We sell flying toys through chain stores, and next year's range needs a foldable camera quadcopter that a teenager can carry in a school bag.
We mould plastic toys and assemble them by hand; motors, cells and cameras are bought in.

1. Volume: 200,000 a year. Cost leaving the factory: 15 US dollars at most with battery, without hand controller.
2. Folded, with everything fitted, it goes in a case of 180 x 110 x 85 mm. Open, it covers at most 320 x 270 mm over the turning blades.
3. Take-off mass: 120 g.
4. It hovers for ten minutes on a charge, at no more than 22 W, from a single 3.7 V lithium polymer cell, the only type that our shipping approval covers. Full thrust is at least 1.3 times its weight.
5. The battery is changed by hand without tools, and charges from a 5 V micro-USB lead within 90 minutes.
6. Live video goes to a phone. The pilot can turn the view in flight from the horizon to at least 70 degrees below it.
7. It holds its position indoors.
8. It senses obstacles in front, behind and on both sides. This is an extra, which the owner fits and removes without tools.
9. It has headlights, and fixings at each rotor for clip-on blade guards, which will be designed later to suit.
10. It folds and unfolds by hand, and stays open at full throttle.
11. A hard landing may put 7 N on one front landing point, from any direction. A jammed rotor must not overheat anything.
12. Dry use, 0 to 40 °C. Toy standards EN 71-1 and EN IEC 62115 apply.
13. Our toolroom allows one side core per mould at most. Assemblers have screwdrivers and hand presses, and no time to adjust single units.

The designer's answer:

**Lift and current first**

At 120 g each rotor lifts 30 g. I expect to run over on mass, so I size for 34 g each in the hover and 50 g at full throttle. The ideal power of a rotor falls as its diameter grows: an 80 mm rotor needs 110/80, or 1.4 times, the ideal power of a 110 mm one. I take 110 mm. The axes stand 174 mm apart across and 127 mm fore and aft, which leaves 17 mm between the discs and an outline of 284 x 238 mm.

The cost aim settles the motors. Four brushless motors need six transistors each; a brushed one needs a single transistor and a diode. I choose brushed coreless motors, 8.5 mm across and 20 mm long, rated at 2.2 A, or 3 A for a minute. At 15,000 rpm a volt they give 0.64 mN m an ampere. I estimate that a hovering rotor takes 3.6 mN m at 7,200 rpm. Driven directly, that is 3.6 / 0.64 = 5.6 A, far beyond the motor. Through 4 to 1 at 85 per cent, with 0.18 A idle current, it is 3.6 / (0.64 x 4 x 0.85) + 0.18 = 1.8 A. The controller limits each motor to 3 A, which gives about 6 mN m.

**Folding four arms beside one narrow body**

The arms are 70 mm from fold axis to rotor, and the two fold axes on each flank are 68 mm apart. If all four folded in one plane, each pod would run into the eye of the other arm. So I put the arms on two levels, the front rims at 35.5 mm above the ground and the rear ones at 13 mm. The rear arms fold forward first, and the front arms fold back over them. The rear rotor caps then reach 34.2 mm, 1 mm under the front pivot sockets.

Rigid rotors, turned lengthwise on the folded arms, would span 181 mm and could swing out. Each blade therefore hinges on its own pin, 5.6 mm from the shaft, and lies back along the arm; spin throws it out again. Folded, the aircraft is 157 x 95 mm and 73.4 mm high to the top of the obstacle sensor.

The stacking also decides how the motor lies. Upright, a 20 mm can with floor and roof makes a pod about 22 mm deep at both levels. Lying in the arm, it leaves the pod 14.5 mm deep with its cover. A pinion of 9 teeth, module 0.4, drives a 36-tooth crown gear. A bevel pair would need its pinion set along its axis, and nobody has time for that. Here the pinion overlaps the crown's teeth by 0.85 mm inside and 1.0 mm outside, so the motor's exact position along its axis does not matter. The downwash cools the motor through a slot above it and three vents below.

The rotor shaft is stainless steel, stepped 1.7, 1.5 and 1.3 mm, so that the knurled seats for gear and hub never touch the two bronze bushes. The gear stops on the shaft's head and the hub on its tip; these stops set 0.2 mm of end play without adjustment. Gear and hub are acetal. The blades are polypropylene, which bends rather than splinters, with blunt edges. Diagonal rotors turn the same way, so the blades come in two hands.

**Keeping the arms open**

Each arm turns on 6 mm trunnions, the upper one on the arm and the lower one on its cover. The rotor's reaction, 6 mN m at most, acts directly about the fold axis. An acetal leaf drops into 90-degree notches in the arm's eye. I estimate 36 mN m to fold an open arm, still to be tested. The ends of the shell's openings are the stops. Each eye has three notches, one for open and one for folding either way, so one arm moulding serves left and right. The leaf is simply turned over.

The motor's leads leave through a 140-degree window in the eye and slide there as the arm folds.

For landing, the front covers carry hollow legs, and two short feet stand under the rear of the belly. With 7 N sideways at its tip, a leg sees about 5 MPa. At its worst angle the same force has a lever of 86 mm to the middle of the fold axis: 7 x 86 = 600 N mm, or 63 N on each of two trunnions about 9.5 mm apart. On the upper one, which bears over 6 x 1.4 mm, that is 7.5 MPa, against a yield of about 40 MPa for ABS. Pushed across the arm, the tip also puts 7 x 74.5 = 520 N mm about the fold axis. One way, the detent yields and the arm folds; the other way, the edge of the shell's opening takes it all, which I have not worked out yet.

**Shells and electronics**

At 200,000 a year everything plastic is injection moulded. Shells, arms and housings are ABS with walls of 1.0 to 1.1 mm. The joint between the shells steps down toward the tail, so that each arm's opening is formed by the two mould halves. Only the nose and the two camera cheeks need a side core, one each.

The flight board, 26 x 73 mm, lies flat, with its rear over the front of the battery bay. Four motors at 3 A and all the small consumers together stay below 13 A, within the 15 A of the connector and the cell's protection. Stalled on the bare cell, a motor would draw about 9 A; the controller holds it to 3 A and cuts all motors if one stays there for 0.3 s at low duty. If that fails, the 15 A protection does not trip, so each motor also has its own fuse on the board. It carries 3 A, and opens within 5 s at 6 A. The tilt motor and video module have JST SH sockets, whose mouths are too small for the PicoBlade plugs of headlights and obstacle sensor. A headlight plugged into the tilt socket would get the cell's voltage without its resistor.

**The view, the obstacle sensor and the battery**

Tilting only the lens inside a fixed nose would need a large window, so I turn the whole head between two cheeks. A 6 mm gearmotor in the head grips one cheek by its output shaft. The head weighs about 7 g; even 12 mm off its axis it needs 0.8 mN m, and the motor gives 10. It runs from 8 degrees up to 82 degrees down, between moulded stops. A second camera looks through the belly to hold position. A bought WiFi module serves both.

The obstacle sensor is a turret that plugs on a keyed tower in the roof. Four infrared emitters fire in turn and one receiver hears the echoes. Four separate sensors in the body would need more receivers and leads, and could not be left out.

The battery slides in from the tail and latches with a tongue moulded in its case. It holds an 800 mAh cell on foam tape, with 1 mm to swell, and its own charger.

**Building and servicing it**

Bushes, motor, geared shaft and hub go into the arm before its cover, while an anvil can still back the shaft's head. Then come cover, blades and hub cap. The lower shell takes the camera head, belly camera, video module, flight board, arms and detents in that order, all from above except the head. The leads from the roof have loops of 100 mm and more, so they are plugged in beside the open body. Four screws from below close it, and the same four open it to change an arm with its motor.

**Check against the brief**

- Cost: not costed. Brushed motors, single transistors, shared arm mouldings and a camera without stabilising serve it.
- Folded size: met, 157 x 95 x 73.4 mm with the camera looking ahead, and about 170 mm long once the battery grows by 13 mm for the larger cell. Open size: met, 284 x 238 mm.
- Mass: missed. Battery 23, body 51, arms 42, rotors 9, camera head 7 and turret 5 make an estimated 137 g. To save these 17 g, and 5 g for a larger cell and its case, body and arms must lose over a third of their plastic, which is about 58 g once motors, electronics, leads and screws are taken off. Walls already near 1 mm cannot give all of that, so the shells must also become smaller and more open, as far as the hard landing allows. If they save less, will the buyer take a heavier aircraft?
- Ten minutes: missed. 0.8 Ah x 3.7 V / 22 W is 8 minutes. A cell of 1,000 mAh would give 10.1 minutes at 22 W, but with its longer case it adds about 5 g, which would raise that power on an aircraft already too heavy. Once those 5 g are saved it must go in, with a 1 A charger that keeps charging to an hour plus the taper. It also needs a new latch: when pressed, the present tongue would rise 0.4 mm into the longer cell. With 1 per cent in hand, the ten minutes must then be timed in the air. The model that follows has neither the lighter shells and arms nor this battery, and must not be released without them.
- Hover power of 22 W: to be tested. Thrust: an estimated 200 g, or 1.46 times the weight; to be tested.
- Single 3.7 V cell and battery change without tools: met. Charging: 0.8 Ah at 0.8 A is an hour plus the final taper; to be tested.
- View: met, to 82 degrees below the horizon. Video link, position hold and obstacle sensing: to be tested. The turret comes off by hand.
- Headlights and guard fixings: met; each pod has a slotted collar, ribs and pips for the guard.
- Folding by hand, and arms open at full throttle: to be tested with the detents.
- Hard landing: leg and trunnions hold on paper at the worst angle. For the push across the arm, its neck and its stop in the shell must still be calculated, and thickened if they fail; then the whole arm is to be drop-tested. Jammed rotor: to be tested, with the firmware's limit and without it. Without it, 9 A flows at full throttle and the fuse opens, but at part throttle a jammed motor may stay below the fuse's 6 A and go on heating. Each motor therefore needs a thermal cut-out on its can, which is not in the model yet and must be added before release.
- Temperature range and toy standards: to be tested.
- One side core per mould, no adjusting: met. Screwdrivers and hand presses only: missed. I do buy in finished whatever is welded or soldered: the battery, whose lid is welded ultrasonically, the headlights, the tilt motor and the video module with their leads, and both circuit boards. Their price belongs in the costing. But reflectors, headlight LEDs, lenses, lens face, turret panel and roof socket are still glued in. They must get snap or press fits, or be bought in as finished units; failing that, may the assemblers use glue?

I accept some weak spots. Full throttle draws about 2.6 A, above the motor's continuous rating, so it is for short climbs. The controller brings each motor back to 2.2 A within a minute, still above the hover's 1.8 A. The view is not stabilised. Two of the three front lenses are dummies.

design.py (build123d, millimetres) builds the pieces and their assembly, and ends with product, the parts list, where each made piece names the folder of its shop programs. Its other words: bodies: what moves as one, the first standing still; joins: how the copies of a body hold; joints: a tree, each at 0 in the pose drawn; stops: copies that meet at the end of a range; couples: gears, screws, belts and cables; cables: drawn only; order: each copy with the way it comes from, and how far; show: about six seconds of the product at work; bends: pressed aside as the other moves; limbs: a latch, tab or flap that bends as part of its piece; yearly: how many are made in a year; spec: the ratings, loads, sizes and flows of such a product; drives: what moves each axis; tools: tool points with their payload; balances: it walks, flies, swims or balances. Part 1 of 3:

FILE: design.py
"""K9 folding camera quadcopter. x runs across, y toward the tail, z up; left and right are as seen from the nose."""

import math
from functools import cache

from build123d import *


# ---- Mouldings
WALL, THIN = 1.1, 1.0
DRAFT, SIDE_DRAFT, RIB_DRAFT = 1, 1.5, 0.6
PLAY, END_PLAY, GRIP, GLUE = 0.2, 0.1, 0.04, 0.06  # running clearance on a diameter and along an axis; press fit and glued fit in plastic
LEAD_IN = 0.3

# ---- Thread-forming screws: shank, pilot, clearance hole, head well
SMALL, SMALL_PILOT, SMALL_CLEAR, SMALL_WELL, SMALL_LENGTH, MIDDLE_LENGTH = 1.4, 1.1, 1.6, 3.0, 4, 5
LARGE, LARGE_PILOT, LARGE_CLEAR, LARGE_WELL, LARGE_LENGTH = 1.7, 1.3, 1.9, 3.6, 10
SMALL_BOSS, LARGE_BOSS, PILOT_DEPTH, LARGE_PILOT_DEPTH, SUNK_HEAD = 3.0, 4.0, 3.9, 5.6, 2.4

# ---- Arms: origin on the rotor's axis at the arm's rim, x outward
PIVOT_X, ARM_LENGTH, SWEEP = 23.5, 70, 25
PIVOT_Y = {"front": -33, "rear": 35}
RIM_Z = {"front": 35.5, "rear": 13}
FOLD = {"front": 104, "rear": 110}
STEP_X = {"front": -48, "rear": -38}  # where the underside rises to the neck
STEP_RUN, NECK_RIM, NECK_HALF = 5, 4.5, 4.3
BEAM_ROWS = [(-70, NECK_HALF, 10.5), (-62, NECK_HALF, 10.5), (-57, 4.5, 10.6), (-49, 5.9, 10.9), (-30, 6.1, 12), (-16, 6.1, 12.5), (-11, 6.1, 12.3), (-5, 6.1, 10.2)]  # x, half width, top
BEAM_ROUND = 1.9
POD_R, POD_TOP, POD_ROUND = 9.4, 13.5, 2.8
COLLAR_X, COLLAR_R, COLLAR_TOP, GUARD_SLOT = 2.8, 9.2, 6.5, (4.5, 3)
COLLAR_BLOCK = 10  # the collar is cored out but for this width, round the guard's slot and the leg's screws
BULGE_X, BULGE_Y, BULGE_D, BULGE_TOP, RIB_D, RIB_TOP = -9.2, 5.9, 3.2, 3.8, 2.2, 8.2
PIP_BEARING, PIP = 77, (2.2, 0.35, 1.7)  # on each side of the pod: wide, proud, high
SPLICE_X = {end: x + 3.2 for end, x in STEP_X.items()}
LEG_SCREWS = {"front": [(9.1, 3.6), (9.1, -3.6)], "rear": []}  # with those in the bulges, they stand all round the leg
COVER_SCREWS = {end: [*LEG_SCREWS[end], (BULGE_X, BULGE_Y), (BULGE_X, -BULGE_Y), (x, 0)] for end, x in SPLICE_X.items()}
SPLICE_BOSS, STRAP_WIDE, STRAP_TOP = 3.3, 5.7, 6
ARM_INLET, ARM_VENT = (12, 1.6), (12, 1.2)  # the downwash enters over the motor and leaves under it
EYE_R, EYE_BORE, EYE_TOP = 5.2, 5.7, 10.6
TRUNNION_D, TRUNNION_BORE, TRUNNION_Z, SOCKET_D, PIVOT_PIN_TIP = 6, 3.4, (0.9, 12.7), 9, 8.4
LEAD_D, LEAD_WINDOW = 1.0, (70, 1.4)  # the motor's leads, and the half angle and height of their way out of the eye
NOSE_R, NOTCH_DEEP, NOTCH_HALF_ANGLE = 0.7, 0.85, 45
LEG_X, LEG_TOP_D, LEG_TIP_D = 4.5, 8.6, 4.2
# Detent: origin on the pivot, x along the open arm; its hub sits round a body screw
DETENT_AT, DETENT_HUB_D, DETENT_TOP, DETENT_HIGH = (-1.5, 11.5), 7.4, 10, 3.9
DETENT_LEAF, DETENT_PRELOAD = (12.3, 1.8, 1.1), 0.25  # long, thick at its root and at its tip
SPIGOT, POST_D, SEAT_BELOW = 4.2, 6, 1.5

# ---- Rotor drive: an 8520 motor lies in the arm and turns a crown gear
MOTOR_D, MOTOR_LONG, MOTOR_X, MOTOR_Z, MOTOR_SHAFT = 8.5, 20, -10.2, 5.8, 1.0
CRADLES = (-12.2, -28)
MODULE, PINION_TEETH, CROWN_TEETH, PINION_SHIFT, PRESSURE_ANGLE, BACKLASH = 0.4, 9, 36, 0.3, 20, 0.14
PINION_TIP, PINION_ROOT, PINION_X = MODULE * (PINION_TEETH / 2 + PINION_SHIFT + 1), MODULE * (PINION_TEETH / 2 + PINION_SHIFT - 1.25), (-8.8, -6)
CROWN_R, CROWN_TIP, CROWN_ROOT, CROWN_WEB = (6.85, 7.8), 1.6, 2.5, 1.0  # tip and root: below the motor's axis
CROWN_D, CROWN_HUB_D, CROWN_HUB_Z = 15.8, 3.8, (1.2, 4.4)
SHAFT_D, SHAFT_TOP, SHAFT_HEAD = 1.5, 14.4, (2.6, 0.7)
GEAR_SEAT_D, HUB_SEAT_D = 1.7, 1.3  # knurled, to crests 0.1 larger, and drawn smooth
BUSH_D, BUSH_LONG, BUSH_BORE, BUSH_BOSS_D, BUSH_GRIP = 3.0, 2.4, 1.55, 6, 0.02
HUB_FOOT, HUB_STEM_D, HUB_WEB = 11.6, 4.2, 0.8
# The gear stops on the shaft's head and the hub on its tip, which sets the end play. Thrust lifts the gear against the lower bush, and an oil film lies between them.
ROTOR_PLAY, OIL_FILM, BUSH_PROUD = 0.2, 0.02, 0.2
BUSH_Z = (CROWN_HUB_Z[1] + OIL_FILM, HUB_FOOT - ROTOR_PLAY + OIL_FILM - BUSH_LONG)

# ---- Rotor head and blades
HUB_LONG, HUB_WIDE, HUB_PLATE, CAP_Z = 18.4, 7, (15.7, 17), (19.5, 21.2)
HUB_BOSS_TOP, CAP_SEAT = 18.7, 19.7
PIN_R, PIN_D, PIN_SOCKET = 5.6, 2.4, 0.6
ROOT_Z, ROOT_THICK, ROOT_D, PAD_LONG = 18.25, 2.2, 6.4, 10.5
# span from the pin, leading edge (y, z), trailing edge (y, z), camber
BLADE_ROWS = [(2, 1.6, 0.3, -1.6, -0.3, 0), (6, 4.0, 1.0, -4.4, -1.7, 0.3), (10, 5.3, 1.2, -7.2, -3.0, 0.7), (14, 5.7, 1.1, -8.2, -3.5, 0.8),
              (22, 5.4, 0.3, -7.2, -3.7, 0.7), (35, 4.2, -1.1, -5.3, -4.1, 0.5), (47, 3.0, -2.5, -3.6, -4.5, 0.2), (49.5, 1.8, -3.0, -3.2, -4.5, 0.1)]
BLADE_THICK, BLADE_EDGE = 1.1, 0.8  # the edges are blunt
BLADE_OVERRUN = (117, 109)  # past straight, until its leading edge meets the cap or its trailing edge the hub
# Each corner: its end, side, hand of blade, and the bearings of its hub and its two blades as they lie
CORNERS = {"front left": ("front", -1, "A", 107, (25, 17)), "front right": ("front", 1, "B", 76, (153.5, 161.5)),
           "rear left": ("rear", -1, "B", 80, (-20.5, -28)), "rear right": ("rear", 1, "A", 100, (204, 211.5))}

# ---- Upper shell: y, crown z, ridge (x, z), groove (x, z), edge (x, z), roundness of the facets, step at the ridge
HULL_ROWS = [(-58, 50.5, 18.9, 53.1, 25.4, 51.3, 28.6, 46.0, 1, 0.1), (-50, 50.7, 17.8, 53.2, 24.6, 51.3, 28.4, 46.2, 1, 0.1),
             (-45, 50.9, 16.6, 53.7, 23.2, 51.6, 28.4, 48.4, 0, 0.6), (-35, 51.5, 13.8, 53.6, 22.7, 51.0, 29.5, 48.5, 0, 0.6),
             (-28, 52.0, 12.2, 53.0, 22.1, 50.4, 29.2, 48.4, 0, 0.4), (-17, 52.4, 11.6, 52.3, 18.6, 49.8, 21.6, 47.6, 0, 0.1),
             (-6, 52.0, 12.2, 51.4, 15.0, 49.2, 17.1, 46.3, 0, 0.1), (5, 51.0, 12.3, 50.3, 14.3, 48.0, 16.6, 44.6, 0, 0.1),
             (22, 48.9, 12.4, 48.2, 14.3, 45.9, 16.8, 42.4, 0, 0.1), (43, 45.2, 12.6, 44.6, 14.6, 42.3, 16.6, 39.0, 0, 0.1),
             (47, 41.8, 11.8, 41.2, 14.0, 38.9, 16.3, 35.8, 0, 0.1),
             (58, 31.6, 10.5, 31.0, 13.0, 28.8, 15.3, 26.0, 0, 0.1), (72, 23.1, 10.0, 22.6, 12.2, 21.3, 14.0, 19.7, 0, 0.1)]
GROOVE = 0.55
SEAM_Y, TAIL_Y = -55.5, 70
PARTING = [(SEAM_Y, 44), (-22, 44), (-6, 39), (21, 39), (24, 23.8), (54, 23.8), (63, 18.7), (TAIL_Y, 18.7)]
FRONT_PARTING, WAIST_PARTING, REAR_PARTING = PARTING[0][1], PARTING[2][1], PARTING[4][1]
LOBE = [(11, 25), (30.8, 25.8, 2.5), (30, 33, 8), (28.2, 40, 6), (21.5, 49.5, 6), (11, 56)]
FAIRING_ROOFS = [((17, 26, 34.6), (0.33, -0.3, 1)), ((30.3, 31, 31.7), (0.78, 0.22, 1)), ((23, 39, 36.3), (0.62, 0.55, 1))]  # a point and the normal
VENTS = [[(18.3, 27.6), (25.4, 27.4), (24.9, 31.6), (18.3, 31.8)], [(18.3, 32.8), (24.8, 32.6), (24.3, 35.2), (21.6, 38), (18.3, 38)]]
VENT_DEEP = 2.2
SCOOP_AT, SCOOP_NORMAL, SCOOP_D, SCOOP_STEP, SCOOP_RINGS = (22.2, -48.6, 51.6), (0.33, -0.05, 1), (8, 7.6), 0.35, 4
BUTTON_Y, BUTTON_D, BUTTON_TOP, BUTTON_TRAVEL, BUTTON_CRUSH = -1, 5.2, 52.3, 0.25, 0.12
FUNNEL_Z, FUNNEL_LEAD, FUNNEL_D = 48.6, 1.2, 9.6  # finds the button as the roof goes on
LOCATING_TABS = (-1, 11)
TOWER_Y, TOWER_D, TOWER_FLAT, TOWER_Z = -35.6, 8.8, 3.4, (52.6, 55.5)
NOSE_SCREW = (6, -51.5)

# ---- Lower shell
BELLY_Z, BELLY_CHAMFER, CHIN_Z, CHIN_PAD, LOBE_Z = 4.2, 2.4, 36.4, 2.1, 10
TUB = [(16.9, -39, 5), (16.9, 15), (17.6, 26), (17.2, 46), (14.9, TAIL_Y + 0.7)]  # right half, at the front parting
TRAY = [(28.6, SEAM_Y), (28.5, -45, 20), (29.7, -35, 20), (29.3, -27.5, 7), (14, -3)]
TRAY_LEVELS = [(44, 0), (41.6, 0.5), (38.6, 2.3), (CHIN_Z, 5)]
FOOT_AT, FOOT_D = (9, 50), 4
FLOW_Y, VIDEO_Y, VIDEO = -30.5, -14.5, (24, 20, 0.8)
BELLY_VENTS = [*((0, -20 + 3.5 * k, 14, 1.4) for k in range(5)), *((0, 15 + 6 * k, 13, 3.8) for k in range(8))]  # under the video module and the battery

# ---- Nose and lamps
LAMP_X, LAMP_Z, LAMP_D, LAMP_Y, RIM_THICK = 20.9, 44.9, 15, -72.9, 1.2
TUBE_X, TUBE_D, LAMP_SEAT_D, LAMP_SEAT = 20.3, 16.8, 13.1, 2.8  # at the seam
PANEL_Y, BRIDGE_Z, PANEL_HOLE = -68, (43.2, 50.5), (2.4, 46.9)
PANEL_LEVELS = [(40, -1), (49.5, -0.3), (50, -0.45), (50.3, -0.8), (50.6, -1.5), (54, -3)]
RINGS, RING_STEP, LED_D = 8, (0.42, 1.4), 3

# ---- Camera head: origin on the tilt axis, looking along -y
TILT_Y, TILT_Z, TILT_UP, TILT_RANGE = -62, 22.2, 8, 90
FACE_Y, FRAME_DEEP, HEAD_BACK = -12, 2, 7.5
FACE = [(11.2, -16.8, 3), (12.4, -0.9, 6), (15, 9.9, 1.5), (10.8, 14.1, 1.5)]  # right half
UPPER_WINDOW = [(0.7, 1.7, 0.4), (10.9, 0.2, 0.6), (13.2, 9.5, 0.8), (9.9, 12.6, 0.8), (0.7, 11.8, 0.4)]
LOWER_WINDOW = [(-9.9, -12.9, 1.2), (9.9, -12.9, 1.2), (10.7, -1.1, 0.6), (0, 0.4), (-10.7, -1.1, 0.6)]
LENSES, LENS_D = [(0, -5.3), (-7.2, 7), (7.2, 7)], 5
HEAD_SCREWS = (11.6, -14.5)
CONE_X, CONE_D, JOURNAL_D, JOURNAL_END = (11, 18.3), (13.4, 11), 7.8, 20.2
GEARMOTOR_D, GEARMOTOR_LONG, OUTPUT_D, OUTPUT_FLAT, OUTPUT_END = 6, 21, 2, 0.6, 25.4
GEARMOTOR_FLANGE = (9, 6.6, 1.0)
CAMERA_SIZE, CAMERA_BOARD = (8, 3), (14, 1.2)
CHEEK_X, CHEEK_R, CHEEK_BEVEL, PLATE_THICK = (18.5, 24.5, 27.4), 8.7, 2.5, 1.5
CHEEK_TOP = (5.5, 16.5)  # from and to along y, under the chin
CHEEK_SLOPE = ((23.6, 10, 14.2), (1, 0.12, 0.42))  # a point on the facet of the neck, and its normal
CHEEK_NOTCH, NOTCH_SEAT = (5.9, 152), 23  # radius and bearing of the screw, and x of its seat
CHEEK_SCREW, CHEEK_DUCT, DUCT_DEEP = (21.6, 9.8), (11.8, 16.3), 3.4
STOP_R, STOP_HALF = (JOURNAL_D / 2, 5.3), 1.0

# ---- Obstacle turret
TURRET_Z, TURRET_ROUND = 63.2, 5.4
TURRET_ROWS = [(-50.3, 22.6, 12), (-25, 23.8, 13.6), (-18.5, 20.4, 10.8)]  # y, width, height
EMITTER_Y, EMITTER_X, COLLAR_D, DOME_Y, DOME_D, DOME_TOP = -34.2, 13.6, 5, -33.3, 4.5, 73.4
NECK_D, PANEL_RECESS, PANEL_THICK = 11, 0.5, 1.2
BAFFLE_D, BAFFLE_BORE, BAFFLE_Z = 7.6, 5.7, (61.6, 68.4)  # shades the receiver from the emitters
TURRET_BOARD, TURRET_BOARD_Z, TURRET_POSTS = (15, -46.5, -23), (58.9, 59.7), [(-4.7, -44.2), (4.7, -27)]
EMITTER_LEADS = {"front": (0, -44), "right": (5.6, EMITTER_Y), "rear": (0, -25.4), "left": (-5.6, EMITTER_Y)}

# ---- Battery
PACK_HALF, PACK_Y, PACK_Z, PACK_CHAMFER, RUNNER_X = 11.5, (9, 81), (5.5, 18.5), 1.2, 8.5
CELL, CELL_Y, CELL_PAD = (20, 52, 8), 17.5, (18, 31, 2)  # the cell is 50 long, and 2 more with its protection board
CELL_Z = PACK_Z[0] + THIN + CELL_PAD[2]
LATCH_Y, LATCH_WIDE, LATCH_THICK, BARB_Y, BARB = (52.5, 79), 12, (1.8, 1.2), (64.4, 67.2), 1.0  # the tongue: thick at its root and under the thumb
THUMB_RIBS, THUMB_PROUD = (73.1, 75.3, 77.5), 2
CATCH = (0, sum(BARB_Y) / 2, LATCH_WIDE + 0.6, BARB_Y[1] - BARB_Y[0] + 0.4)  # the barb's window in the belly
RAIL_X, RAIL_THICK, RAIL_TOP, RAIL_MERGE, PACK_STOP_X = PACK_HALF + 0.3, 1.1, 8.5, 60, 9.3
CONTACT_X, CONTACT_Z, CONTACT_Y, CONTACT_PIN = 2, 15.7, 5.5, (1.2, 4.7)
PLUG_Y, PLUG_FOOT = (3, 8.8), CONTACT_Z - 2

# ---- Flight board
BOARD_HALF, BOARD_Y, BOARD_Z, BOARD_CORNER = 13, (-34, 39), (20, 20.8), 2.5
BOARD_SCREWS = [(x, y) for y in (-30.8, 4.5) for x in (-10, 10)]
VOLTS, MOTOR_LIMIT = 3.7, 3  # the cell's, and the amperes that the controller holds a motor to
# Plug families: pitch, margin beyond the outer pins, depth, height
XH, PICO, SH, SUR = (2.5, 2.45, 5.75, 7), (1.25, 1.5, 3.2, 4.2), (1, 1.5, 2.9, 4.25), (0.8, 1.1, 2.8, 2.6)
MOTOR_SOCKETS = {"front left": (-10, -14), "front right": (10, -14), "rear left": (-10, 27), "rear right": (10, 27)}
PAIR_SOCKETS = {"left lamp": (-10, -24), "right lamp": (10, -24)}
QUAD_SOCKET = (0, -26)  # for the turret
SH_ROW_Y = -30.5
TILT_SOCKET, VIDEO_SOCKET = (-4, SH_ROW_Y), (3, SH_ROW_Y)  # JST SH: too small for the PicoBlade plugs of headlights and turret
SWITCH, PLUNGER_D, PLUNGER_Z, BAROMETER_Y = (6, 6, 3.5), 3.5, (4, 7), 13  # the button grips the plunger between these heights


# ======== Shapes that the mouldings are built from
def lean(height, draft=DRAFT):
    return abs(height) * math.tan(math.radians(draft))


def polar(radius, angle):
    return radius * math.cos(math.radians(angle)), radius * math.sin(math.radians(angle))


def whole(half):
    """A symmetric outline from its right half."""
    return [*half, *((-c[0], *c[1:]) for c in reversed(half))]


def oblong(x, y, wide, long, radius=0):
    return [(x + i * wide / 2, y + j * long / 2, radius) for i, j in ((-1, -1), (1, -1), (1, 1), (-1, 1))]


def outline(corners, z=0, inset=0):
    """A wire through anticlockwise corners (x, y, radius), moved inward by inset."""
    spots, runs = [Vector(c[0], c[1], z) for c in corners], []
    for k, corner in enumerate(corners):
        come, go = (spots[k] - spots[k - 1]).normalized(), (spots[(k + 1) % len(spots)] - spots[k]).normalized()
        turn = math.atan2(come.cross(go).Z, come.dot(go))
        inward = Vector(-come.Y - go.Y, come.X + go.X).normalized()
        spot = spots[k] + inward * (inset / math.cos(turn / 2))
        if len(corner) < 3 or not corner[2]:
            runs.append([spot])
            continue
        radius = max(corner[2] - math.copysign(1, turn) * inset, 0.3)
        reach, rise = radius * math.tan(abs(turn) / 2), math.copysign(radius * (1 / math.cos(turn / 2) - 1), turn)
        runs.append([spot - come * reach, spot + inward * rise, spot + go * reach])
    edges = []
    for run, following in zip(runs, runs[1:] + runs[:1]):
        edges += [Edge.make_three_point_arc(*run)] if len(run) == 3 else []
        edges.append(Edge.make_line(run[-1], following[0]))
    return Wire(edges)


def stack(corners, levels, at=Plane.XY):
    """An outline carried through levels (z, inset)."""
    return Solid.make_loft([at * outline(corners, z, inset) for z, inset in levels], ruled=True)


def slab(corners, root, tip, draft=DRAFT, at=Plane.XY, inset=0):
    """A rib, block or pocket that narrows by its draft from root to tip."""
    if not draft:
        return Solid.extrude(Face(at * outline(corners, root, inset)), at.z_dir * (tip - root))
    return stack(corners, [(root, inset), (tip, inset + lean(tip - root, draft))], at)


def peg(x, y, root, tip, d, draft=RIB_DRAFT, at=Plane.XY, tip_d=None):
    """A boss or a cored hole, d across at its root, that narrows toward its tip."""
    plane = Plane(at.from_local_coords((x, y, root)), x_dir=at.x_dir, z_dir=at.z_dir * math.copysign(1, tip - root))
    tip_d = tip_d or d - 2 * lean(tip - root, draft)
    return Solid.make_cylinder(d / 2, abs(tip - root), plane) if tip_d == d else Solid.make_cone(d / 2, tip_d / 2, abs(tip - root), plane)


def boss(x, y, face, root, d, bore=0, at=Plane.XY, depth=None):
    """A boss, d across at its free face, that widens to its root; a bore runs in from the face."""
    solid = peg(x, y, face, root, d, -RIB_DRAFT, at)
    end = root if depth is None else face + math.copysign(depth, root - face)
    return solid.cut(peg(x, y, face, end, bore, RIB_DRAFT if bore > 2 else 0, at)) if bore else solid


def led_in(x, y, mouth, end, d, lead=LEAD_IN, draft=0, at=Plane.XY):
    """A round from its mouth to its end: a bore that flares there by lead or, with a negative lead, a pin with a chamfered tip."""
    knee = mouth + math.copysign(lead, end - mouth)
    return peg(x, y, mouth, knee, d + 2 * lead, at=at, tip_d=d).fuse(peg(x, y, knee, end, d, draft, at))


def flatted(x, y, z0, z1, d, flat, at=Plane.XY):
    """A round with one flat, which lies toward +y."""
    return peg(x, y, z0, z1, d, 0, at).cut(slab(oblong(x, y + flat + d / 2, 2 * d, d), z0, z1, 0, at))


def both(*solids):
    return [copy for solid in solids for copy in (solid, solid.mirror(Plane.YZ))]


def eased(rows, step):
    """Rows at even steps, on curves that pass through the given rows and never overshoot them."""
    rates = [[(v - u) / (b[0] - a[0]) for u, v in zip(a, b)] for a, b in zip(rows, rows[1:])]
    slopes = [rates[0], *([2 * p * q / (p + q) if p * q > 0 else 0 for p, q in zip(a, b)] for a, b in zip(rates, rates[1:])), rates[-1]]
    count, out = round((rows[-1][0] - rows[0][0]) / step), []
    for i in range(count + 1):
        s = rows[0][0] + (rows[-1][0] - rows[0][0]) * i / count
        k = max(j for j in range(len(rows) - 1) if rows[j][0] <= s)
        h = rows[k + 1][0] - rows[k][0]
        t = (s - rows[k][0]) / h
        out.append([(1 + 2 * t) * (1 - t) ** 2 * a + t * (1 - t) ** 2 * h * p + t * t * (3 - 2 * t) * b + t * t * (t - 1) * h * q
                    for a, b, p, q in zip(rows[k], rows[k + 1], slopes[k], slopes[k + 1])])
    return out


def curve(*points):
    return Edge.make_spline([Vector(p) for p in points], parameters=list(range(len(points))))


STANDING = (Align.CENTER, Align.CENTER, Align.MIN)
HANGING = (Align.CENTER, Align.CENTER, Align.MAX)
ALONG_X = Plane.YZ  # (y, z) outlines, levels along x
ALONG_Y = Plane.XZ  # (x, z) outlines, levels along -y


def pivot_frame(end, side=1):
    """On an arm's pivot at its rim, x along the open arm."""
    swing = SWEEP if end == "rear" else -SWEEP
    return Pos(side * PIVOT_X, PIVOT_Y[end], RIM_Z[end]) * Rot(0, 0, swing if side > 0 else 180 - swing)


def arm_frame(end, side=1):
    return pivot_frame(end, side) * Pos(ARM_LENGTH, 0, 0)


def detent_frame(end, side=1):
    """The detent's hub lies on the side away from the waist."""
    return pivot_frame(end, side) * Pos(0, 0, DETENT_TOP - DETENT_HIGH / 2) * Rot(0 if (end == "rear") == (side > 0) else 180, 0, 0)


def body_screw(end, side=1):
    """x, y, and the heights between which the detent's hub lies."""
    at = (detent_frame(end, side) * Pos(*DETENT_AT)).position
    return at.X, at.Y, at.Z - DETENT_HIGH / 2, at.Z + DETENT_HIGH / 2


# ======== Body
def hull_section(y, crown, ridge_x, ridge_z, groove_x, groove_z, edge_x, edge_z, roundness, lip, groove):
    def facet(a, b, side):
        bow = 0.11 * roundness + 0.012
        middle = (a[0] + b[0]) / 2 + bow * (a[1] - b[1]), (a[1] + b[1]) / 2 + bow * (b[0] - a[0])
        return curve(*((side * x, y, z) for x, z in (a, middle, b)))

    inner = (ridge_x - 0.6 * lip, ridge_z - lip) if groove else (ridge_x, ridge_z - lip)
    half = [(inner[0] * t, crown + (inner[1] - crown) * w) for t, w in ((0.2, 0.005), (0.4, 0.04), (0.6, 0.24), (0.8, 0.68), (1, 1))]
    edges = [curve(*((-x, y, z) for x, z in reversed(half)), (0, y, crown), *((x, y, z) for x, z in half))]
    step, sole = groove * (1 - 0.85 * roundness), PARTING[-1][1] - 3
    valley = [(groove_x, groove_z), (groove_x + 0.2 * step, groove_z - 1.3 * step), (groove_x + 1.2 * step, groove_z - 1.1 * step)] if groove else [(groove_x, groove_z)]
    foot, ridge = edge_x + lean(edge_z - sole, SIDE_DRAFT), (ridge_x, ridge_z) if groove else inner
    for side in (1, -1):
        edges += [facet(ridge, valley[0], side), facet(valley[-1], (edge_x, edge_z), side)]
        for a, b in [*zip(valley, valley[1:]), ((edge_x, edge_z), (foot, sole)), *([(inner, ridge)] if groove else [])]:
            edges.append(Edge.make_line((side * a[0], y, a[1]), (side * b[0], y, b[1])))
    return Wire([*edges, Edge.make_line((-foot, y, sole), (foot, y, sole))])


@cache
def hull(wall=0):
    """The upper body's skin, or with a wall the room inside it."""
    rows, sections = eased(HULL_ROWS, 3.25), []
    for k, row in enumerate(rows):
        a, b = rows[max(k - 1, 0)], rows[min(k + 1, len(rows) - 1)]
        across, down = (wall * math.hypot(1, (b[i] - a[i]) / (b[0] - a[0])) for i in (6, 1))
        moves = (0, down, 0.4 * across, 1.05 * down, 0.8 * across, 1.35 * down, across, 0.7 * down, 0, 0)
        sections.append(hull_section(*(v - m for v, m in zip(row, moves)), 0 if wall else GROOVE))
    return Solid.make_loft(sections)


def beside_parting(up):
    """All that lies above or below the joint between the shells, from the seam to the tail."""
    far = 60 if up else -1
    front, tail = lean(far - PARTING[0][1], RIB_DRAFT), lean(far - PARTING[-1][1], RIB_DRAFT)
    corners = [*PARTING, (TAIL_Y - tail, far), (SEAM_Y + front, far)]
    return slab(corners if up else corners[::-1], -40, 40, 0, ALONG_X)


def roof_plane(k, below=0):
    point, normal = FAIRING_ROOFS[k]
    return Plane(point, z_dir=normal).offset(-below)


def fairing(wall=0):
    """The faceted cover over a rear arm's pivot."""
    solid = stack(LOBE, [(REAR_PARTING - 3, wall - lean(3, SIDE_DRAFT)), (REAR_PARTING + 20, wall + lean(20, SIDE_DRAFT))])
    for k in range(len(FAIRING_ROOFS)):
        solid = solid.split(roof_plane(k, wall), Keep.BOTTOM)
    return solid


def arm_way(end, z0, z1):
    """What a right arm's neck sweeps as it folds; the two ends of this opening are its stops."""
    way = -1 if end == "rear" else 1
    first, last = -way * SWEEP, way * (FOLD[end] - SWEEP)

    def spot(angle, along, aside):
        return tuple((Pos(PIVOT_X, PIVOT_Y[end]) * Rot(0, 0, angle) * Pos(along, way * aside)).position)[:2]

    flank = [(ARM_LENGTH + x, half) for x, half, _ in BEAM_ROWS[3:1:-1]] if end == "front" else [(14, NECK_HALF)]
    corners = [spot(first, 0, -NECK_HALF), spot(first, 14, -NECK_HALF), spot((first + last) / 2, 20, 0), *(spot(last, *point) for point in (*flank, (0, NECK_HALF)))]
    return slab(corners[::way], z1, z0, -RIB_DRAFT)


def upper_arm_ways():
    low, high = FRONT_PARTING - 4, neck_z("front")[1] + END_PLAY
    blunt_end = slab(oblong(PIVOT_X - 1.5, PIVOT_Y["front"] + 13.5, 4, 4.4), high, low, -RIB_DRAFT)
    return both(arm_way("front", low, high).fuse(blunt_end))


def lower_arm_ways():
    return both(*(arm_way(end, RIM_Z[end] + 14, neck_z(end)[0] - END_PLAY) for end in PIVOT_Y))


def neck_z(end):
    """Floor and ceiling of the opening that an arm's eye turns in."""
    return RIM_Z[end] + NECK_RIM - THIN - END_PLAY, RIM_Z[end] + EYE_TOP + END_PLAY


def scoop_ring(k, grow=0):
    """One of the stepped rings in the front of a shoulder."""
    shrink = 1 - k / (SCOOP_RINGS + 0.6)
    centre = Vector(SCOOP_AT) + Vector(0.1 * k, -0.4 * k, 0)
    ring = Wire([Edge.make_ellipse(SCOOP_D[1] / 2 * shrink + grow, SCOOP_D[0] / 2 * shrink + grow, Plane((centre.X, centre.Y, 45), x_dir=(0, 1, 0), z_dir=(0, 0, 1)))])
    floor = Plane(SCOOP_AT, z_dir=SCOOP_NORMAL).offset(-k * SCOOP_STEP - grow)
    return Solid.extrude(Face(ring), (0, 0, 12)).split(floor, Keep.TOP)


def vent(corners, grow=0):
    return slab(corners, 44, 26, 2, inset=-grow - 0.3).split(roof_plane(0, VENT_DEEP + grow), Keep.TOP)


def body_boss(end, root):
    """Takes a body screw; its two gussets keep the detent down."""
    x, y, _, face = body_screw(end)
    solid = boss(x, y, face, root, LARGE_BOSS).fuse(slab(oblong(x, y, 1.2, DETENT_HUB_D), face, root, -RIB_DRAFT))
    return solid.cut(peg(x, y, face, face + LARGE_PILOT_DEPTH, LARGE_PILOT, 0))


def pivot_socket(end, face, root):
    """The seat of an arm's trunnion, with the web that ties it to the outer wall."""
    x, y = PIVOT_X, PIVOT_Y[end]
    ring = boss(x, y, face, root, SOCKET_D).fuse(slab(oblong(x + 5, y + 1, 6, 6), face, root, -RIB_DRAFT))
    return ring.cut(led_in(x, y, face, root, TRUNNION_D + PLAY, draft=RIB_DRAFT))


def pivot_pin(end, root):
    """Hangs from the roof: its point finds the upper trunnion's bore, and it shares the load with the socket."""
    return led_in(PIVOT_X, PIVOT_Y[end], RIM_Z[end] + PIVOT_PIN_TIP, root, TRUNNION_BORE - PLAY - 0.05, -0.9, -RIB_DRAFT)


ROOF_SOCKET = (6, 2.6, 4.6)  # 4-way 1.27 mm socket: long, wide, high


@cache
def make_upper_shell():
    tail_wall = slab([(TAIL_Y - WALL, 10), (80, 10), (80, 60), (TAIL_Y - WALL - lean(50), 60)], -40, 40, 0, ALONG_X)
    keel = slab(oblong(0, TAIL_Y - 9.5, 1.2, 18), PARTING[-1][1], 45, -RIB_DRAFT)  # keeps the battery down
    tab = [(13, WAIST_PARTING), (13.1, WAIST_PARTING - 2.5), (14.65, WAIST_PARTING - 2.5), (15.3, WAIST_PARTING - 1.6), (15.35, WAIST_PARTING)]
    with BuildPart() as room:
        add([hull(WALL), *both(fairing(WALL))])
        ribs = [*(vent(v, WALL + 0.2) for v in VENTS), *(scoop_ring(k, WALL) for k in range(SCOOP_RINGS)), boss(*NOSE_SCREW, BRIDGE_Z[0] + WALL, 56, SMALL_BOSS + 0.4, SMALL_PILOT, depth=PILOT_DEPTH)]
        for end in PIVOT_Y:
            ribs += [body_boss(end, 56), pivot_socket(end, neck_z(end)[1], 56), pivot_pin(end, 56)]
        ribs += [slab(oblong(16, y, 6, 1.2), WAIST_PARTING, 56, -RIB_DRAFT) for y in LOCATING_TABS]
        add([tail_wall, *both(*ribs), boss(0, BUTTON_Y, FUNNEL_Z, 56, FUNNEL_D), keel], mode=Mode.SUBTRACT)
    with BuildPart() as shell:
        add([hull(), *both(fairing())])
        add(room.part, mode=Mode.SUBTRACT)
        add(beside_parting(True), mode=Mode.INTERSECT)
        # these reach down into the lower shell; the tabs locate it, and back its walls against a hand's grip
        add([*both(body_boss("rear", REAR_PARTING), *(slab(tab, -y - 0.6, -y + 0.6, 0, ALONG_Y) for y in LOCATING_TABS)), keel & beside_parting(False)])
        # the keyed tower that the turret plugs on
        add([peg(0, TOWER_Y, TOWER_Z[0] - 1.65, TOWER_Z[0], NECK_D + 0.6, 5), flatted(0, TOWER_Y, *TOWER_Z, TOWER_D, TOWER_FLAT)])
        add([slab(oblong(0, TOWER_Y, ROOF_SOCKET[0] + GLUE, ROOF_SOCKET[1] + GLUE), TOWER_Z[1] - 2.8, TOWER_Z[1], 0),
             slab(oblong(0, TOWER_Y, ROOF_SOCKET[0] + 0.6, ROOF_SOCKET[1] + 0.6), 48, TOWER_Z[1] - 2.8),
             led_in(0, BUTTON_Y, FUNNEL_Z, 56, BUTTON_D + 2 * PLAY, FUNNEL_LEAD),
             *upper_arm_ways(), *both(*(vent(v) for v in VENTS), *(scoop_ring(k) for k in range(SCOOP_RINGS)))], mode=Mode.SUBTRACT)
        add(both(*(pivot_pin(end, RIM_Z[end] + TRUNNION_Z[1]) for end in PIVOT_Y)))
    return shell.part


def tub(wall=0):
    """The deep middle of the lower shell."""
    def side(z):
        return 1.1 * wall + lean(FRONT_PARTING - z, SIDE_DRAFT) * math.copysign(1, FRONT_PARTING - z)
    knee, top = BELLY_Z + BELLY_CHAMFER + 0.4 * wall, FRONT_PARTING + 2 + wall
    return stack(whole(TUB), [(BELLY_Z + wall, side(knee) + BELLY_CHAMFER - 0.6 * wall), (knee, side(knee)), (top, side(top))])


def tray(wall=0):
    """The shallow front of the lower shell, under the shoulders; its sides round off like the lamp tubes."""
    levels, sections = [(FRONT_PARTING + 3 + wall, -0.1), *TRAY_LEVELS], []
    for (z, inset), (across, up) in zip(levels, ((1, 0), (1, 0.1), (1, 0.4), (0.75, 0.75), (0.4, 1))):
        front = SEAM_Y + 1.25 * wall + lean(FRONT_PARTING + 4 - z, RIB_DRAFT) - 0.1
        half = [(c[0] - inset - 1.1 * wall * across, max(c[1], front), *c[2:]) for c in TRAY]
        sections.append(outline(whole(half), z + wall * up))
    return Solid.make_loft(sections, ruled=True)


def lobe(wall=0):
    knee, top = LOBE_Z + 3 + 0.4 * wall, REAR_PARTING + 3 + wall
    side = 1.15 * wall + lean(REAR_PARTING - knee, SIDE_DRAFT)
    return stack(LOBE, [(LOBE_Z + wall, side + 2.2 - 0.6 * wall), (knee, side), (top, 1.15 * wall - lean(top - REAR_PARTING, SIDE_DRAFT))])


def doorways():
    """The battery's, in the tail, and the one for the nose's tongue."""
    x, z = PACK_HALF + 0.15, PACK_Z[0] - 0.1
    section = whole([(x - PACK_CHAMFER, z), (x, z + PACK_CHAMFER), (x + 0.2, PACK_Z[1] + 3)])
    return [slab(section, -TAIL_Y - 2, -TAIL_Y + 4, 0, ALONG_Y), slab(oblong(0, SEAM_Y + 1, 21, 6), FRONT_PARTING + 1, BRIDGE_Z[0] - END_PLAY)]


def duct_outline(grow=0):
    return oblong(CHEEK_X[0] + DUCT_DEEP / 2, TILT_Y + sum(CHEEK_DUCT) / 2, DUCT_DEEP + 2 * grow, CHEEK_DUCT[1] - CHEEK_DUCT[0] + 2 * grow)


def battery_rail():
    """Guides the pack from the door on. At the tail it runs into the wall, and a post on it bears the board under a rear motor's socket."""
    plan = [(RAIL_X, PACK_Y[0]), (RAIL_X + RAIL_THICK, PACK_Y[0]), (RAIL_X + RAIL_THICK, RAIL_MERGE), (17, RAIL_MERGE), (17, TAIL_Y + 2), (RAIL_X, TAIL_Y + 2)]
    post, top = MOTOR_SOCKETS["rear right"][1], BOARD_Z[0]
    side = [(0, -1), (80, -1), (80, RAIL_TOP), (post + 5, RAIL_TOP), (post + 1.5, top), (post - 1.5, top), (post - 3, RAIL_TOP), (0, RAIL_TOP)]
    return slab(plan, top + 1, 0, -0.5) & slab(side, 0, 20, 0, ALONG_X)


def board_prop():
    """Stands under the power switch, and behind the battery plug."""
    front, rear = BUTTON_Y - 2.2, PLUG_Y[0] - 0.1
    return slab(oblong(0, (front + rear) / 2, WALL, rear - front), BOARD_Z[0], 0, -0.5).fuse(slab(oblong(0, BUTTON_Y, 4, WALL), BOARD_Z[0], 0, -0.5))


def spigot(end):
    """The square on a body screw's post that a detent is pressed on."""
    x, y, low, high = body_screw(end)
    levels = [(low, 0), (high - 0.5, lean(high - low, RIB_DRAFT)), (high, LEAD_IN + 0.1)]
    return Pos(x, y) * Rot(0, 0, SWEEP if end == "rear" else -SWEEP) * stack(oblong(0, 0, SPIGOT + GRIP, SPIGOT + GRIP, 0.8), levels)


@cache
def make_lower_shell():
    floor, front_y = BELLY_Z + WALL, PIVOT_Y["front"]
    socket_floor = RIM_Z["front"] + TRUNNION_Z[0] - END_PLAY
    with BuildPart() as room:
        add([tub(WALL), tray(WALL), *both(lobe(WALL))])
        ribs = [battery_rail(), slab(oblong(PACK_HALF + 3, (PACK_Y[0] + RAIL_MERGE) / 2, 4.4, RAIL_MERGE - PACK_Y[0]), floor + 0.6, 0), slab(oblong(RUNNER_X, 38, 1.4, 58), PACK_Z[0], 0),
                slab(oblong(PACK_STOP_X, PACK_Y[0] - 2, 1.2, 4), LID_Z - 0.5, 0, -RIB_DRAFT),  # stops the pack before its socket meets the plug
                pivot_socket("rear", neck_z("rear")[0], 0), slab([(15, 46.5), (19.8, 43.2), (24, 48.5), (19, 52)], LOBE_Z + 3.4, 0, -RIB_DRAFT),
                *(boss(x, y, BOARD_Z[0], 0, SMALL_BOSS + 0.1, SMALL_PILOT, depth=PILOT_DEPTH) for x, y in BOARD_SCREWS if x > 0),
                *(slab(oblong(9, VIDEO_Y + dy, 1.4, 3), floor + 1, 0) for dy in (-7, 7))]
        ribs += [*(boss(*body_screw(end)[:3], 0, POST_D) for end in PIVOT_Y), slab(oblong(23.2, SEAM_Y + 5.5, 13, 13), CHIN_Z + CHIN_PAD, 0, 0)]  # a cheek hangs from this pad
        pocket = slab(oblong(0, FLOW_Y, CAMERA_SIZE[0] + 2.6, CAMERA_SIZE[0] + 2.6), floor + 2.8, 0, -DRAFT).cut(slab(oblong(0, FLOW_Y, CAMERA_SIZE[0] + 0.1, CAMERA_SIZE[0] + 0.1), 0, 10, 0))
        add([*both(*ribs), pocket, board_prop()], mode=Mode.SUBTRACT)
    with BuildPart() as shell:
        add([tub(), tray(), *both(lobe(), peg(*FOOT_AT, BELLY_Z + 0.5, 0, FOOT_D, 6))])
        add(room.part, mode=Mode.SUBTRACT)
        add(beside_parting(False), mode=Mode.INTERSECT)
        add([*lower_arm_ways(), *doorways()], mode=Mode.SUBTRACT)
        # front pivot sockets, spigots, and the sill that the battery's barb catches on
        add([*both(peg(PIVOT_X, front_y, neck_z("front")[0], socket_floor - WALL, SOCKET_D + 0.2, RIB_DRAFT), *(spigot(end) for end in PIVOT_Y)),
             slab(oblong(0, TAIL_Y - 2.5, 2 * (PACK_HALF - PACK_CHAMFER), 5), PACK_Z[0] - END_PLAY, BELLY_Z, 0)])
        holes = [led_in(PIVOT_X, front_y, neck_z("front")[0], socket_floor, TRUNNION_D + PLAY), peg(PIVOT_X, front_y, neck_z("front")[0], 40, SOCKET_D - 1, 0),
                 slab(duct_outline(END_PLAY), CHIN_Z - 1, CHIN_Z + 3, 0), peg(CHEEK_SCREW[0], TILT_Y + CHEEK_SCREW[1], CHIN_Z - 1, CHIN_Z + 3, SMALL_CLEAR, 0)]
        for end in PIVOT_Y:
            x, y, low, high = body_screw(end)
            holes += [peg(x, y, low - SEAT_BELOW, low - 16, LARGE_WELL, -RIB_DRAFT), peg(x, y, low - SEAT_BELOW, high, LARGE_CLEAR, 0)]
        add([*both(*holes), peg(0, FLOW_Y, BELLY_Z - 1, floor + 1, LENS_D + 0.4, 0),
             *(slab(oblong(*slot, 0.6), BELLY_Z - 1, floor + 0.5, 0) for slot in BELLY_VENTS),
             slab(oblong(*CATCH), BELLY_Z - 1, floor + 0.5, 0)], mode=Mode.SUBTRACT)
    return shell.part


def lamp_tube(wall=0, past=0):
    """A lamp's tube, which swells from its mouth to the seam."""
    t = 1 + past / (SEAM_Y - LAMP_Y)
    ends = [(LAMP_X, LAMP_Y, LAMP_D), (LAMP_X + (TUBE_X - LAMP_X) * t, SEAM_Y + past, LAMP_D + (TUBE_D - LAMP_D) * t)]
    return Solid.make_loft([Wire.make_circle(d / 2 - wall, Plane((x, y, LAMP_Z), x_dir=(0, 0, -1), z_dir=(0, 1, 0))) for x, y, d in ends], ruled=True)


def bridge(front, back, wall=0):
    """The deck between the tubes, which blends up into them."""
    sections = []
    for y, rise, drop in ((front, 0, 0), (back, 0.9, 0.15)):
        low, top = BRIDGE_Z[0] + wall + 0.15 - drop, BRIDGE_Z[1] - wall - 0.15 + drop
        half = [(0, top), (4, top), (8, top + 0.05), (12, top + 0.15 + 0.6 * rise), (15.5, top + 0.6 + 1.1 * rise), (19, top + 1.2 + 1.2 * rise)]
        deck = curve(*((-x, y, z) for x, z in half[:0:-1]), *((x, y, z) for x, z in half))
        x, z = half[-1]
        sections.append(Wire([deck, *Wire.make_polygon([(x, y, z), (x, y, low), (-x, y, low), (-x, y, z)], close=False).edges()]))
    return Solid.make_loft(sections, ruled=True)


@cache
def make_nose():
    with BuildPart() as deck:
        add(bridge(PANEL_Y - 2.2, SEAM_Y))
        # the front panel, whose top edge is rounded into the deck
        add(stack(oblong(0, PANEL_Y - 5, 30, 10, 4), PANEL_LEVELS), mode=Mode.SUBTRACT)
    with BuildPart() as nose:
        add([deck.part, *both(lamp_tube())])
        add([bridge(PANEL_Y + 2.1, SEAM_Y + 1, WALL), *both(lamp_tube(1.05, 1), peg(LAMP_X, LAMP_Z, -LAMP_Y, -LAMP_Y - LAMP_SEAT, LAMP_SEAT_D, 0, ALONG_Y)),
             peg(0, PANEL_HOLE[1], -PANEL_Y + 1, -PANEL_Y - 3, PANEL_HOLE[0], 0, ALONG_Y)], mode=Mode.SUBTRACT)
        # the tongue that is screwed to the upper shell
        add(slab(oblong(0, BRIDGE_Z[0] + WALL / 2, 20, WALL), -SEAM_Y, -NOSE_SCREW[1] - 2.6, RIB_DRAFT, ALONG_Y))
        add(both(peg(*NOSE_SCREW, 42, 46, SMALL_CLEAR, 0)), mode=Mode.SUBTRACT)
    return nose.part


REFLECTOR_LONG = RIM_THICK + 0.5 + RINGS * RING_STEP[1] + 3


def make_reflector():
    """A stepped cone along z from its rim, with a seat for the LED at its end."""
    seat, first = (LAMP_SEAT_D - GLUE) / 2, RIM_THICK + 0.5
    steps = [p for k in range(RINGS) for p in ((seat - 1.15 - k * RING_STEP[0], first + k * RING_STEP[1]), (seat - 1.2 - k * RING_STEP[0], first + (k + 1) * RING_STEP[1]))]
    bore, bottom = (LED_D + GLUE) / 2, steps[-1][1]
    with BuildPart() as reflector:
        with BuildSketch(Plane.XZ):
            Polygon((LAMP_D / 2, 0), (LAMP_D / 2, RIM_THICK), (seat, RIM_THICK), (seat, RIM_THICK + 2.4), (seat - 0.4, RIM_THICK + 2.8), (steps[-1][0] + 1.2, bottom + 1),
                    (bore + 1.15, bottom + 1.3), (bore + 1.1, REFLECTOR_LONG), (bore, REFLECTOR_LONG), (bore, bottom + 0.2), *steps[::-1], (seat - 1.1, 0.7), (seat - 0.3, 0), align=None)
        revolve(axis=Axis.Z)
    return reflector.part


BUTTON_FOOT, BUTTON_SHOULDER = (BOARD_Z[1] + z for z in PLUNGER_Z)
BUTTON_FOOT_D = BUTTON_D + 2 * lean(BUTTON_TOP - BUTTON_FOOT, RIB_DRAFT)


def make_power_button():
    """A long cap that runs in the roof's hole. It is pressed on the switch's plunger, which crushes the flats of a hexagon, down to a shoulder."""
    r, core = BUTTON_D / 2, PLUNGER_D / 2 - 0.3
    with BuildPart() as button:
        with BuildSketch(Plane.XZ):
            Polygon((PLUNGER_D / 2 + 0.2, BUTTON_FOOT), (BUTTON_FOOT_D / 2, BUTTON_FOOT), (r, BUTTON_TOP - 0.4), (r - 0.4, BUTTON_TOP), (0, BUTTON_TOP - 0.2), (0, BUTTON_TOP - 1.4),
                    (core - lean(BUTTON_TOP - BUTTON_SHOULDER, RIB_DRAFT), BUTTON_TOP - 1.4), (core, BUTTON_SHOULDER), (core, BUTTON_FOOT + 2 * LEAD_IN), align=None)
        revolve(axis=Axis.Z)
        with BuildSketch(Plane.XY.offset(BUTTON_FOOT)):
            RegularPolygon((PLUNGER_D - BUTTON_CRUSH) / 2, 6, major_radius=False)
        extrude(amount=BUTTON_SHOULDER - BUTTON_FOOT, mode=Mode.SUBTRACT)
    return button.part


# ======== Arms
ARM_SIDE = Plane.XZ  # (x, z) outlines, levels across the arm


@cache
def beam(wall=0):
    """An arm's channel from the pivot to the pod, or with a wall the room inside it."""
    sections, r, low = [], BEAM_ROUND - 0.8 * wall, -2 - wall
    for x, half, top in eased(BEAM_ROWS, 3.25):
        half, top = half - wall * (1.3 if x < -55 else 1), top - wall
        foot, neck = half + lean(NECK_RIM - low), half - lean(top - NECK_RIM)
        sections.append(ALONG_X * outline([(-foot, low), (foot, low), (neck, top, r), (-neck, top, r)], x))
    return Solid.make_loft(sections, ruled=wall > 0)


def rim_line(end, below=0):
    """The arm's rim seen from the side, or a line that lies so far below it."""
    x = STEP_X[end]
    return [(-80, NECK_RIM - below), (x - STEP_RUN - 0.4 * below, NECK_RIM - below), (x - 0.4 * below, -below), (16, -below)]


def pod(wall=0):
    r = POD_R - wall
    with BuildPart() as cup:
        with BuildSketch(Plane.XZ) as section:
            Polygon((0, -2 - wall), (r + lean(2, 2), -2 - wall), (r - lean(POD_TOP, 2), POD_TOP - wall), (0, POD_TOP - wall), align=None)
            fillet(section.vertices().group_by(Axis.Y)[-1].sort_by(Axis.X)[-1], POD_ROUND - wall)
        revolve(axis=Axis.Z)
    return cup.part

def notch():
    """About the pivot, along x: a vee whose flanks touch the detent's nose when its middle is on the eye's rim."""
    slope = math.tan(math.radians(NOTCH_HALF_ANGLE))
    apex = EYE_R - NOSE_R / math.sin(math.radians(NOTCH_HALF_ANGLE))
    (floor, narrow), (mouth, wide) = ((r, (r - apex) * slope) for r in (EYE_R - NOTCH_DEEP, EYE_R + 0.4))
    levels = [(3, lean(DETENT_TOP - DETENT_HIGH / 2 - 3)), (DETENT_TOP, -lean(DETENT_HIGH / 2)), (DETENT_TOP + 2, -1.2)]  # the flare at its top leads the nose in
    return stack([(floor, -narrow), (mouth, -wide), (mouth, wide), (floor, narrow)], levels)


def lead_window():
    """A fan in the back of the eye, open to the rim: the motor's leads are laid in with their plug on, and slide in it as the arm folds."""
    half, high = LEAD_WINDOW
    return Pos(-ARM_LENGTH, 0) * slab([(0, 0), polar(8, 180 - half), (-8, 0), polar(8, 180 + half)], NECK_RIM - 1.5, NECK_RIM + high, RIB_DRAFT)


def guard_rib(y):
    """A screw's boss, which runs up into the round-topped rib that a blade guard clips behind."""
    r, rib = BULGE_D / 2, RIB_D / 2
    with BuildPart() as part:
        with BuildSketch(Plane.XZ):
            with BuildLine():
                dome = TangentArc((0, RIB_TOP), (rib - 0.1, RIB_TOP - rib + 0.2), tangent=(1, 0))
                Polyline(dome @ 1, (rib, BULGE_TOP + 1), (r - lean(BULGE_TOP + 1), BULGE_TOP), (r, -1), (0, -1), dome @ 0)
            make_face()
        revolve(axis=Axis.Z)
    return Pos(BULGE_X, y) * Rot(0, 0, -math.copysign(90, y)) * part.part


def arm(end):
    floor, motor_end = BUSH_Z[1] + BUSH_LONG - BUSH_PROUD, MOTOR_X - MOTOR_LONG
    with BuildPart() as room:
        add(peg(COLLAR_X, 0, -1, COLLAR_TOP - THIN, 2 * (COLLAR_R - THIN), 2))
        add(slab(oblong(POD_R, 0, POD_R, COLLAR_BLOCK), -1, COLLAR_TOP, -DRAFT), mode=Mode.SUBTRACT)
        add([pod(THIN), beam(THIN), peg(-ARM_LENGTH, 0, 0, EYE_TOP - THIN - 0.3, EYE_BORE + 0.15, RIB_DRAFT)])
        ribs = [peg(0, 0, BUSH_Z[0] + BUSH_PROUD, 15, BUSH_BOSS_D, -DRAFT), peg(0, 0, floor - THIN, 15, HUB_STEM_D + 3, -DRAFT),
                boss(SPLICE_X[end], 0, -3, 15, SPLICE_BOSS - 0.06), slab(oblong(SPLICE_X[end] - 4.5, 0, 9, 1.2), NECK_RIM + 0.2, 15, -RIB_DRAFT),
                *(peg(BULGE_X, y, 0, 15, SMALL_BOSS, -DRAFT) for y in (BULGE_Y, -BULGE_Y))]
        for x in CRADLES:  # the motor is pushed into these; the core that forms them also forms the lower bush's seat
            cradle = slab(oblong(x, 0, 0.9, 14), MOTOR_Z - 1.5, 15, -RIB_DRAFT)
            ribs.append(cradle.cut(peg(0, MOTOR_Z, x - 2, x + 2, MOTOR_D - GRIP, 0, ALONG_X), slab(oblong(x, 0, 4, MOTOR_D - GRIP), MOTOR_Z, 0, -12)))
        ribs += [slab(oblong(x, 0, 0.9, 14), MOTOR_Z + 2.2, 15, -RIB_DRAFT) for x in (MOTOR_X + 0.55, motor_end - 0.65)]
        add(ribs, mode=Mode.SUBTRACT)
    with BuildPart() as part:
        add([pod(), beam(), peg(COLLAR_X, 0, -1, COLLAR_TOP, 2 * COLLAR_R, 2), peg(-ARM_LENGTH, 0, NECK_RIM - 1, EYE_TOP, 2 * EYE_R + 0.16, DRAFT),
             led_in(-ARM_LENGTH, 0, TRUNNION_Z[1], EYE_TOP, TRUNNION_D, -LEAD_IN)])
        for way in (1, -1):
            add([guard_rib(way * BULGE_Y), Rot(0, 0, way * PIP_BEARING) * slab(oblong(POD_R - 0.4, 0, 0.8 + 2 * PIP[1], PIP[0], 0.35), -1, PIP[2])])
        add(room.part, mode=Mode.SUBTRACT)
        add(slab([*rim_line(end), (16, 20), (-80, 20)], -15, 15, 0, ARM_SIDE), mode=Mode.INTERSECT)
        notches = [Pos(-ARM_LENGTH, 0) * Rot(0, 0, 180 + angle) * notch() for angle in (0, FOLD[end], -FOLD[end])]
        add([*notches, lead_window(), led_in(-ARM_LENGTH, 0, TRUNNION_Z[1], 8, TRUNNION_BORE),
             *(peg(x, y, 0, SMALL_LENGTH - THIN + 0.5, SMALL_PILOT, 0) for x, y in COVER_SCREWS[end]),
             slab(oblong(POD_R + 2.5, 0, 5, GUARD_SLOT[0]), COLLAR_TOP + 0.5, COLLAR_TOP - GUARD_SLOT[1]),
             slab(oblong(sum(CRADLES) / 2, 0, *ARM_INLET, ARM_INLET[1] / 2 - 0.1), 13, MOTOR_Z + MOTOR_D / 2),
             peg(0, 0, POD_TOP + 1, floor, HUB_STEM_D + 1, DRAFT), peg(0, 0, BUSH_Z[0], floor, BUSH_D - 0.8, 0),
             led_in(0, 0, BUSH_Z[0] + BUSH_PROUD, BUSH_Z[0] + BUSH_LONG, BUSH_D - BUSH_GRIP), led_in(0, 0, floor, BUSH_Z[1], BUSH_D - BUSH_GRIP)], mode=Mode.SUBTRACT)
    return part.part


@cache
def make_front_arm():
    return arm("front")


@cache
def make_rear_arm():
    return arm("rear")


def strap(end):
    """A loop on the cover from the eye, where it opens for the leads, to round the splice's boss: with it, the cover is the lower flange of the arm's neck."""
    splice = SPLICE_X[end]
    loop = oblong((splice - ARM_LENGTH) / 2, 0, splice + ARM_LENGTH + STRAP_WIDE, STRAP_WIDE, STRAP_WIDE / 2 - 0.05)
    with BuildPart() as part:
        add(slab(loop, -THIN / 2, STRAP_TOP, RIB_DRAFT))
        add(slab(loop, -THIN / 2, STRAP_TOP, -RIB_DRAFT, inset=(STRAP_WIDE - SPLICE_BOSS - END_PLAY) / 2), mode=Mode.SUBTRACT)
        add(Pos(0, 0, LEAD_WINDOW[1]) * lead_window(), mode=Mode.SUBTRACT)
        add(slab(oblong(splice - SPLICE_BOSS / 2 - 0.65, 0, 1.2, STRAP_WIDE - 1), -THIN / 2, NECK_RIM, RIB_DRAFT))
        add(slab([*rim_line(end, THIN / 2), (16, 20), (-80, 20)], -15, 15, 0, ARM_SIDE), mode=Mode.INTERSECT)
    return part.part


def cover(end):
    """The plate that shuts an arm from below, and carries its lower trunnion."""
    edge, lip_d = [(x, half - 0.25) for x, half, _ in BEAM_ROWS], 2 * (POD_R - THIN) - 0.1
    with BuildPart() as part:
        with BuildSketch(Plane.XY.offset(-THIN)):
            Polygon(*((x, -y) for x, y in edge), *edge[::-1], align=None)
            Circle(POD_R)
            with Locations((COLLAR_X, 0)):
                Circle(COLLAR_R - 0.05)
            with Locations((-ARM_LENGTH, 0)):
                Circle(EYE_R - 0.45)
            with Locations((BULGE_X, BULGE_Y), (BULGE_X, -BULGE_Y)):
                Circle(BULGE_D / 2 + 0.2)
            with Locations((sum(CRADLES) / 2, 0)), GridLocations(0, 2.6, 1, 3):
                SlotOverall(*ARM_VENT, mode=Mode.SUBTRACT)
        extrude(amount=NECK_RIM + THIN)
        add(slab([*rim_line(end, THIN), *rim_line(end)[::-1]], -15, 15, 0, ARM_SIDE), mode=Mode.INTERSECT)
        add([strap(end), led_in(-ARM_LENGTH, 0, TRUNNION_Z[0], NECK_RIM - THIN, TRUNNION_D, -LEAD_IN)])
        for x in CRADLES:  # saddles, which the screws draw against the motor
            add(slab(oblong(x, 0, 1.2, 6), 0, MOTOR_Z - 3, 0).cut(peg(0, MOTOR_Z, x - 2, x + 2, MOTOR_D - 2 * GRIP, 0, ALONG_X)))
        # a lip pilots the cover in the pod; over a leg it is a full floor, which carries the leg's moment to the screws
        add(peg(0, 0, 0, 1.2, lip_d, 5).cut(peg(0, 0, 0, 1.2, SHAFT_HEAD[0] + 2 if end == "front" else lip_d - 2.5, 0)))
        if end == "front":
            add(peg(LEG_X, 0, -THIN, 0.5 - RIM_Z[end], LEG_TOP_D, tip_d=LEG_TIP_D))
            add(peg(LEG_X, 0, 0.5 - RIM_Z[end], -RIM_Z[end], LEG_TIP_D, tip_d=LEG_TIP_D - 1))
            add(peg(LEG_X - 0.3, 0, 1.2, 2 - RIM_Z[end], LEG_TOP_D - 2.8, tip_d=LEG_TIP_D - 2.4), mode=Mode.SUBTRACT)
        add(peg(-ARM_LENGTH, 0, 0, NECK_RIM, TRUNNION_BORE, 0), mode=Mode.SUBTRACT)
        for x, y in COVER_SCREWS[end]:
            add([peg(x, y, -THIN, 0, SMALL_CLEAR, 0), peg(x, y, -THIN, (SUNK_HEAD - SMALL_CLEAR) / 2 - THIN, SUNK_HEAD, tip_d=SMALL_CLEAR)], mode=Mode.SUBTRACT)
    return part.part


@cache
def make_front_cover():
    return cover("front")


@cache
def make_rear_cover():
    return cover("rear")


def make_detent():
    """A tapered leaf whose nose drops into the notches of an arm's eye. It is drawn free, so its nose lies in the notch by its preload."""
    (long, root, tip), nose = DETENT_LEAF, DETENT_PRELOAD - EYE_R
    heel, toe = DETENT_AT[0] - DETENT_HUB_D / 2 - 1.1, -EYE_R - 0.35
    with BuildPart() as detent:
        with BuildSketch():
            with Locations(DETENT_AT):
                Circle(DETENT_HUB_D / 2)
            Polygon((toe - tip, -NOSE_R), (nose, -NOSE_R), (nose, NOSE_R), (toe, NOSE_R), (heel, long), (DETENT_AT[0], long),
                    (DETENT_AT[0], long + root), (heel - root + 0.5, long + root), (heel - root, long + root - 0.5), (heel - root, long), align=None)
            with Locations((nose, 0)):
                Circle(NOSE_R)
            with Locations(DETENT_AT):
                RectangleRounded(SPIGOT, SPIGOT, 0.75, mode=Mode.SUBTRACT)
        extrude(amount=DETENT_HIGH / 2, both=True)
    return detent.part


# ======== Rotor drive
BASE_R = MODULE * PINION_TEETH / 2 * math.cos(math.radians(PRESSURE_ANGLE))


def pinion_half_angle(radius):
    """Half the angle, in radians, that a tooth of the pinion spans at a radius."""
    angle, standard = math.acos(min(BASE_R / radius, 1)), math.radians(PRESSURE_ANGLE)
    return (math.pi / 2 + 2 * PINION_SHIFT * math.tan(standard)) / PINION_TEETH + math.tan(standard) - standard - math.tan(angle) + angle


def crown_tooth_section(radius):
    """At each radius the crown gear is a rack that rolls on another circle of the pinion."""
    rolling = radius * PINION_TEETH / CROWN_TEETH
    slope = math.tan(math.acos(BASE_R / rolling))
    half = math.pi * radius / CROWN_TEETH - rolling * pinion_half_angle(rolling) - BACKLASH / 2
    tip, root = (half + (depth - rolling) * slope for depth in (CROWN_TIP, CROWN_ROOT))
    return ALONG_X * outline(whole([(root, MOTOR_Z - CROWN_ROOT), (tip, MOTOR_Z - CROWN_TIP)]), radius)
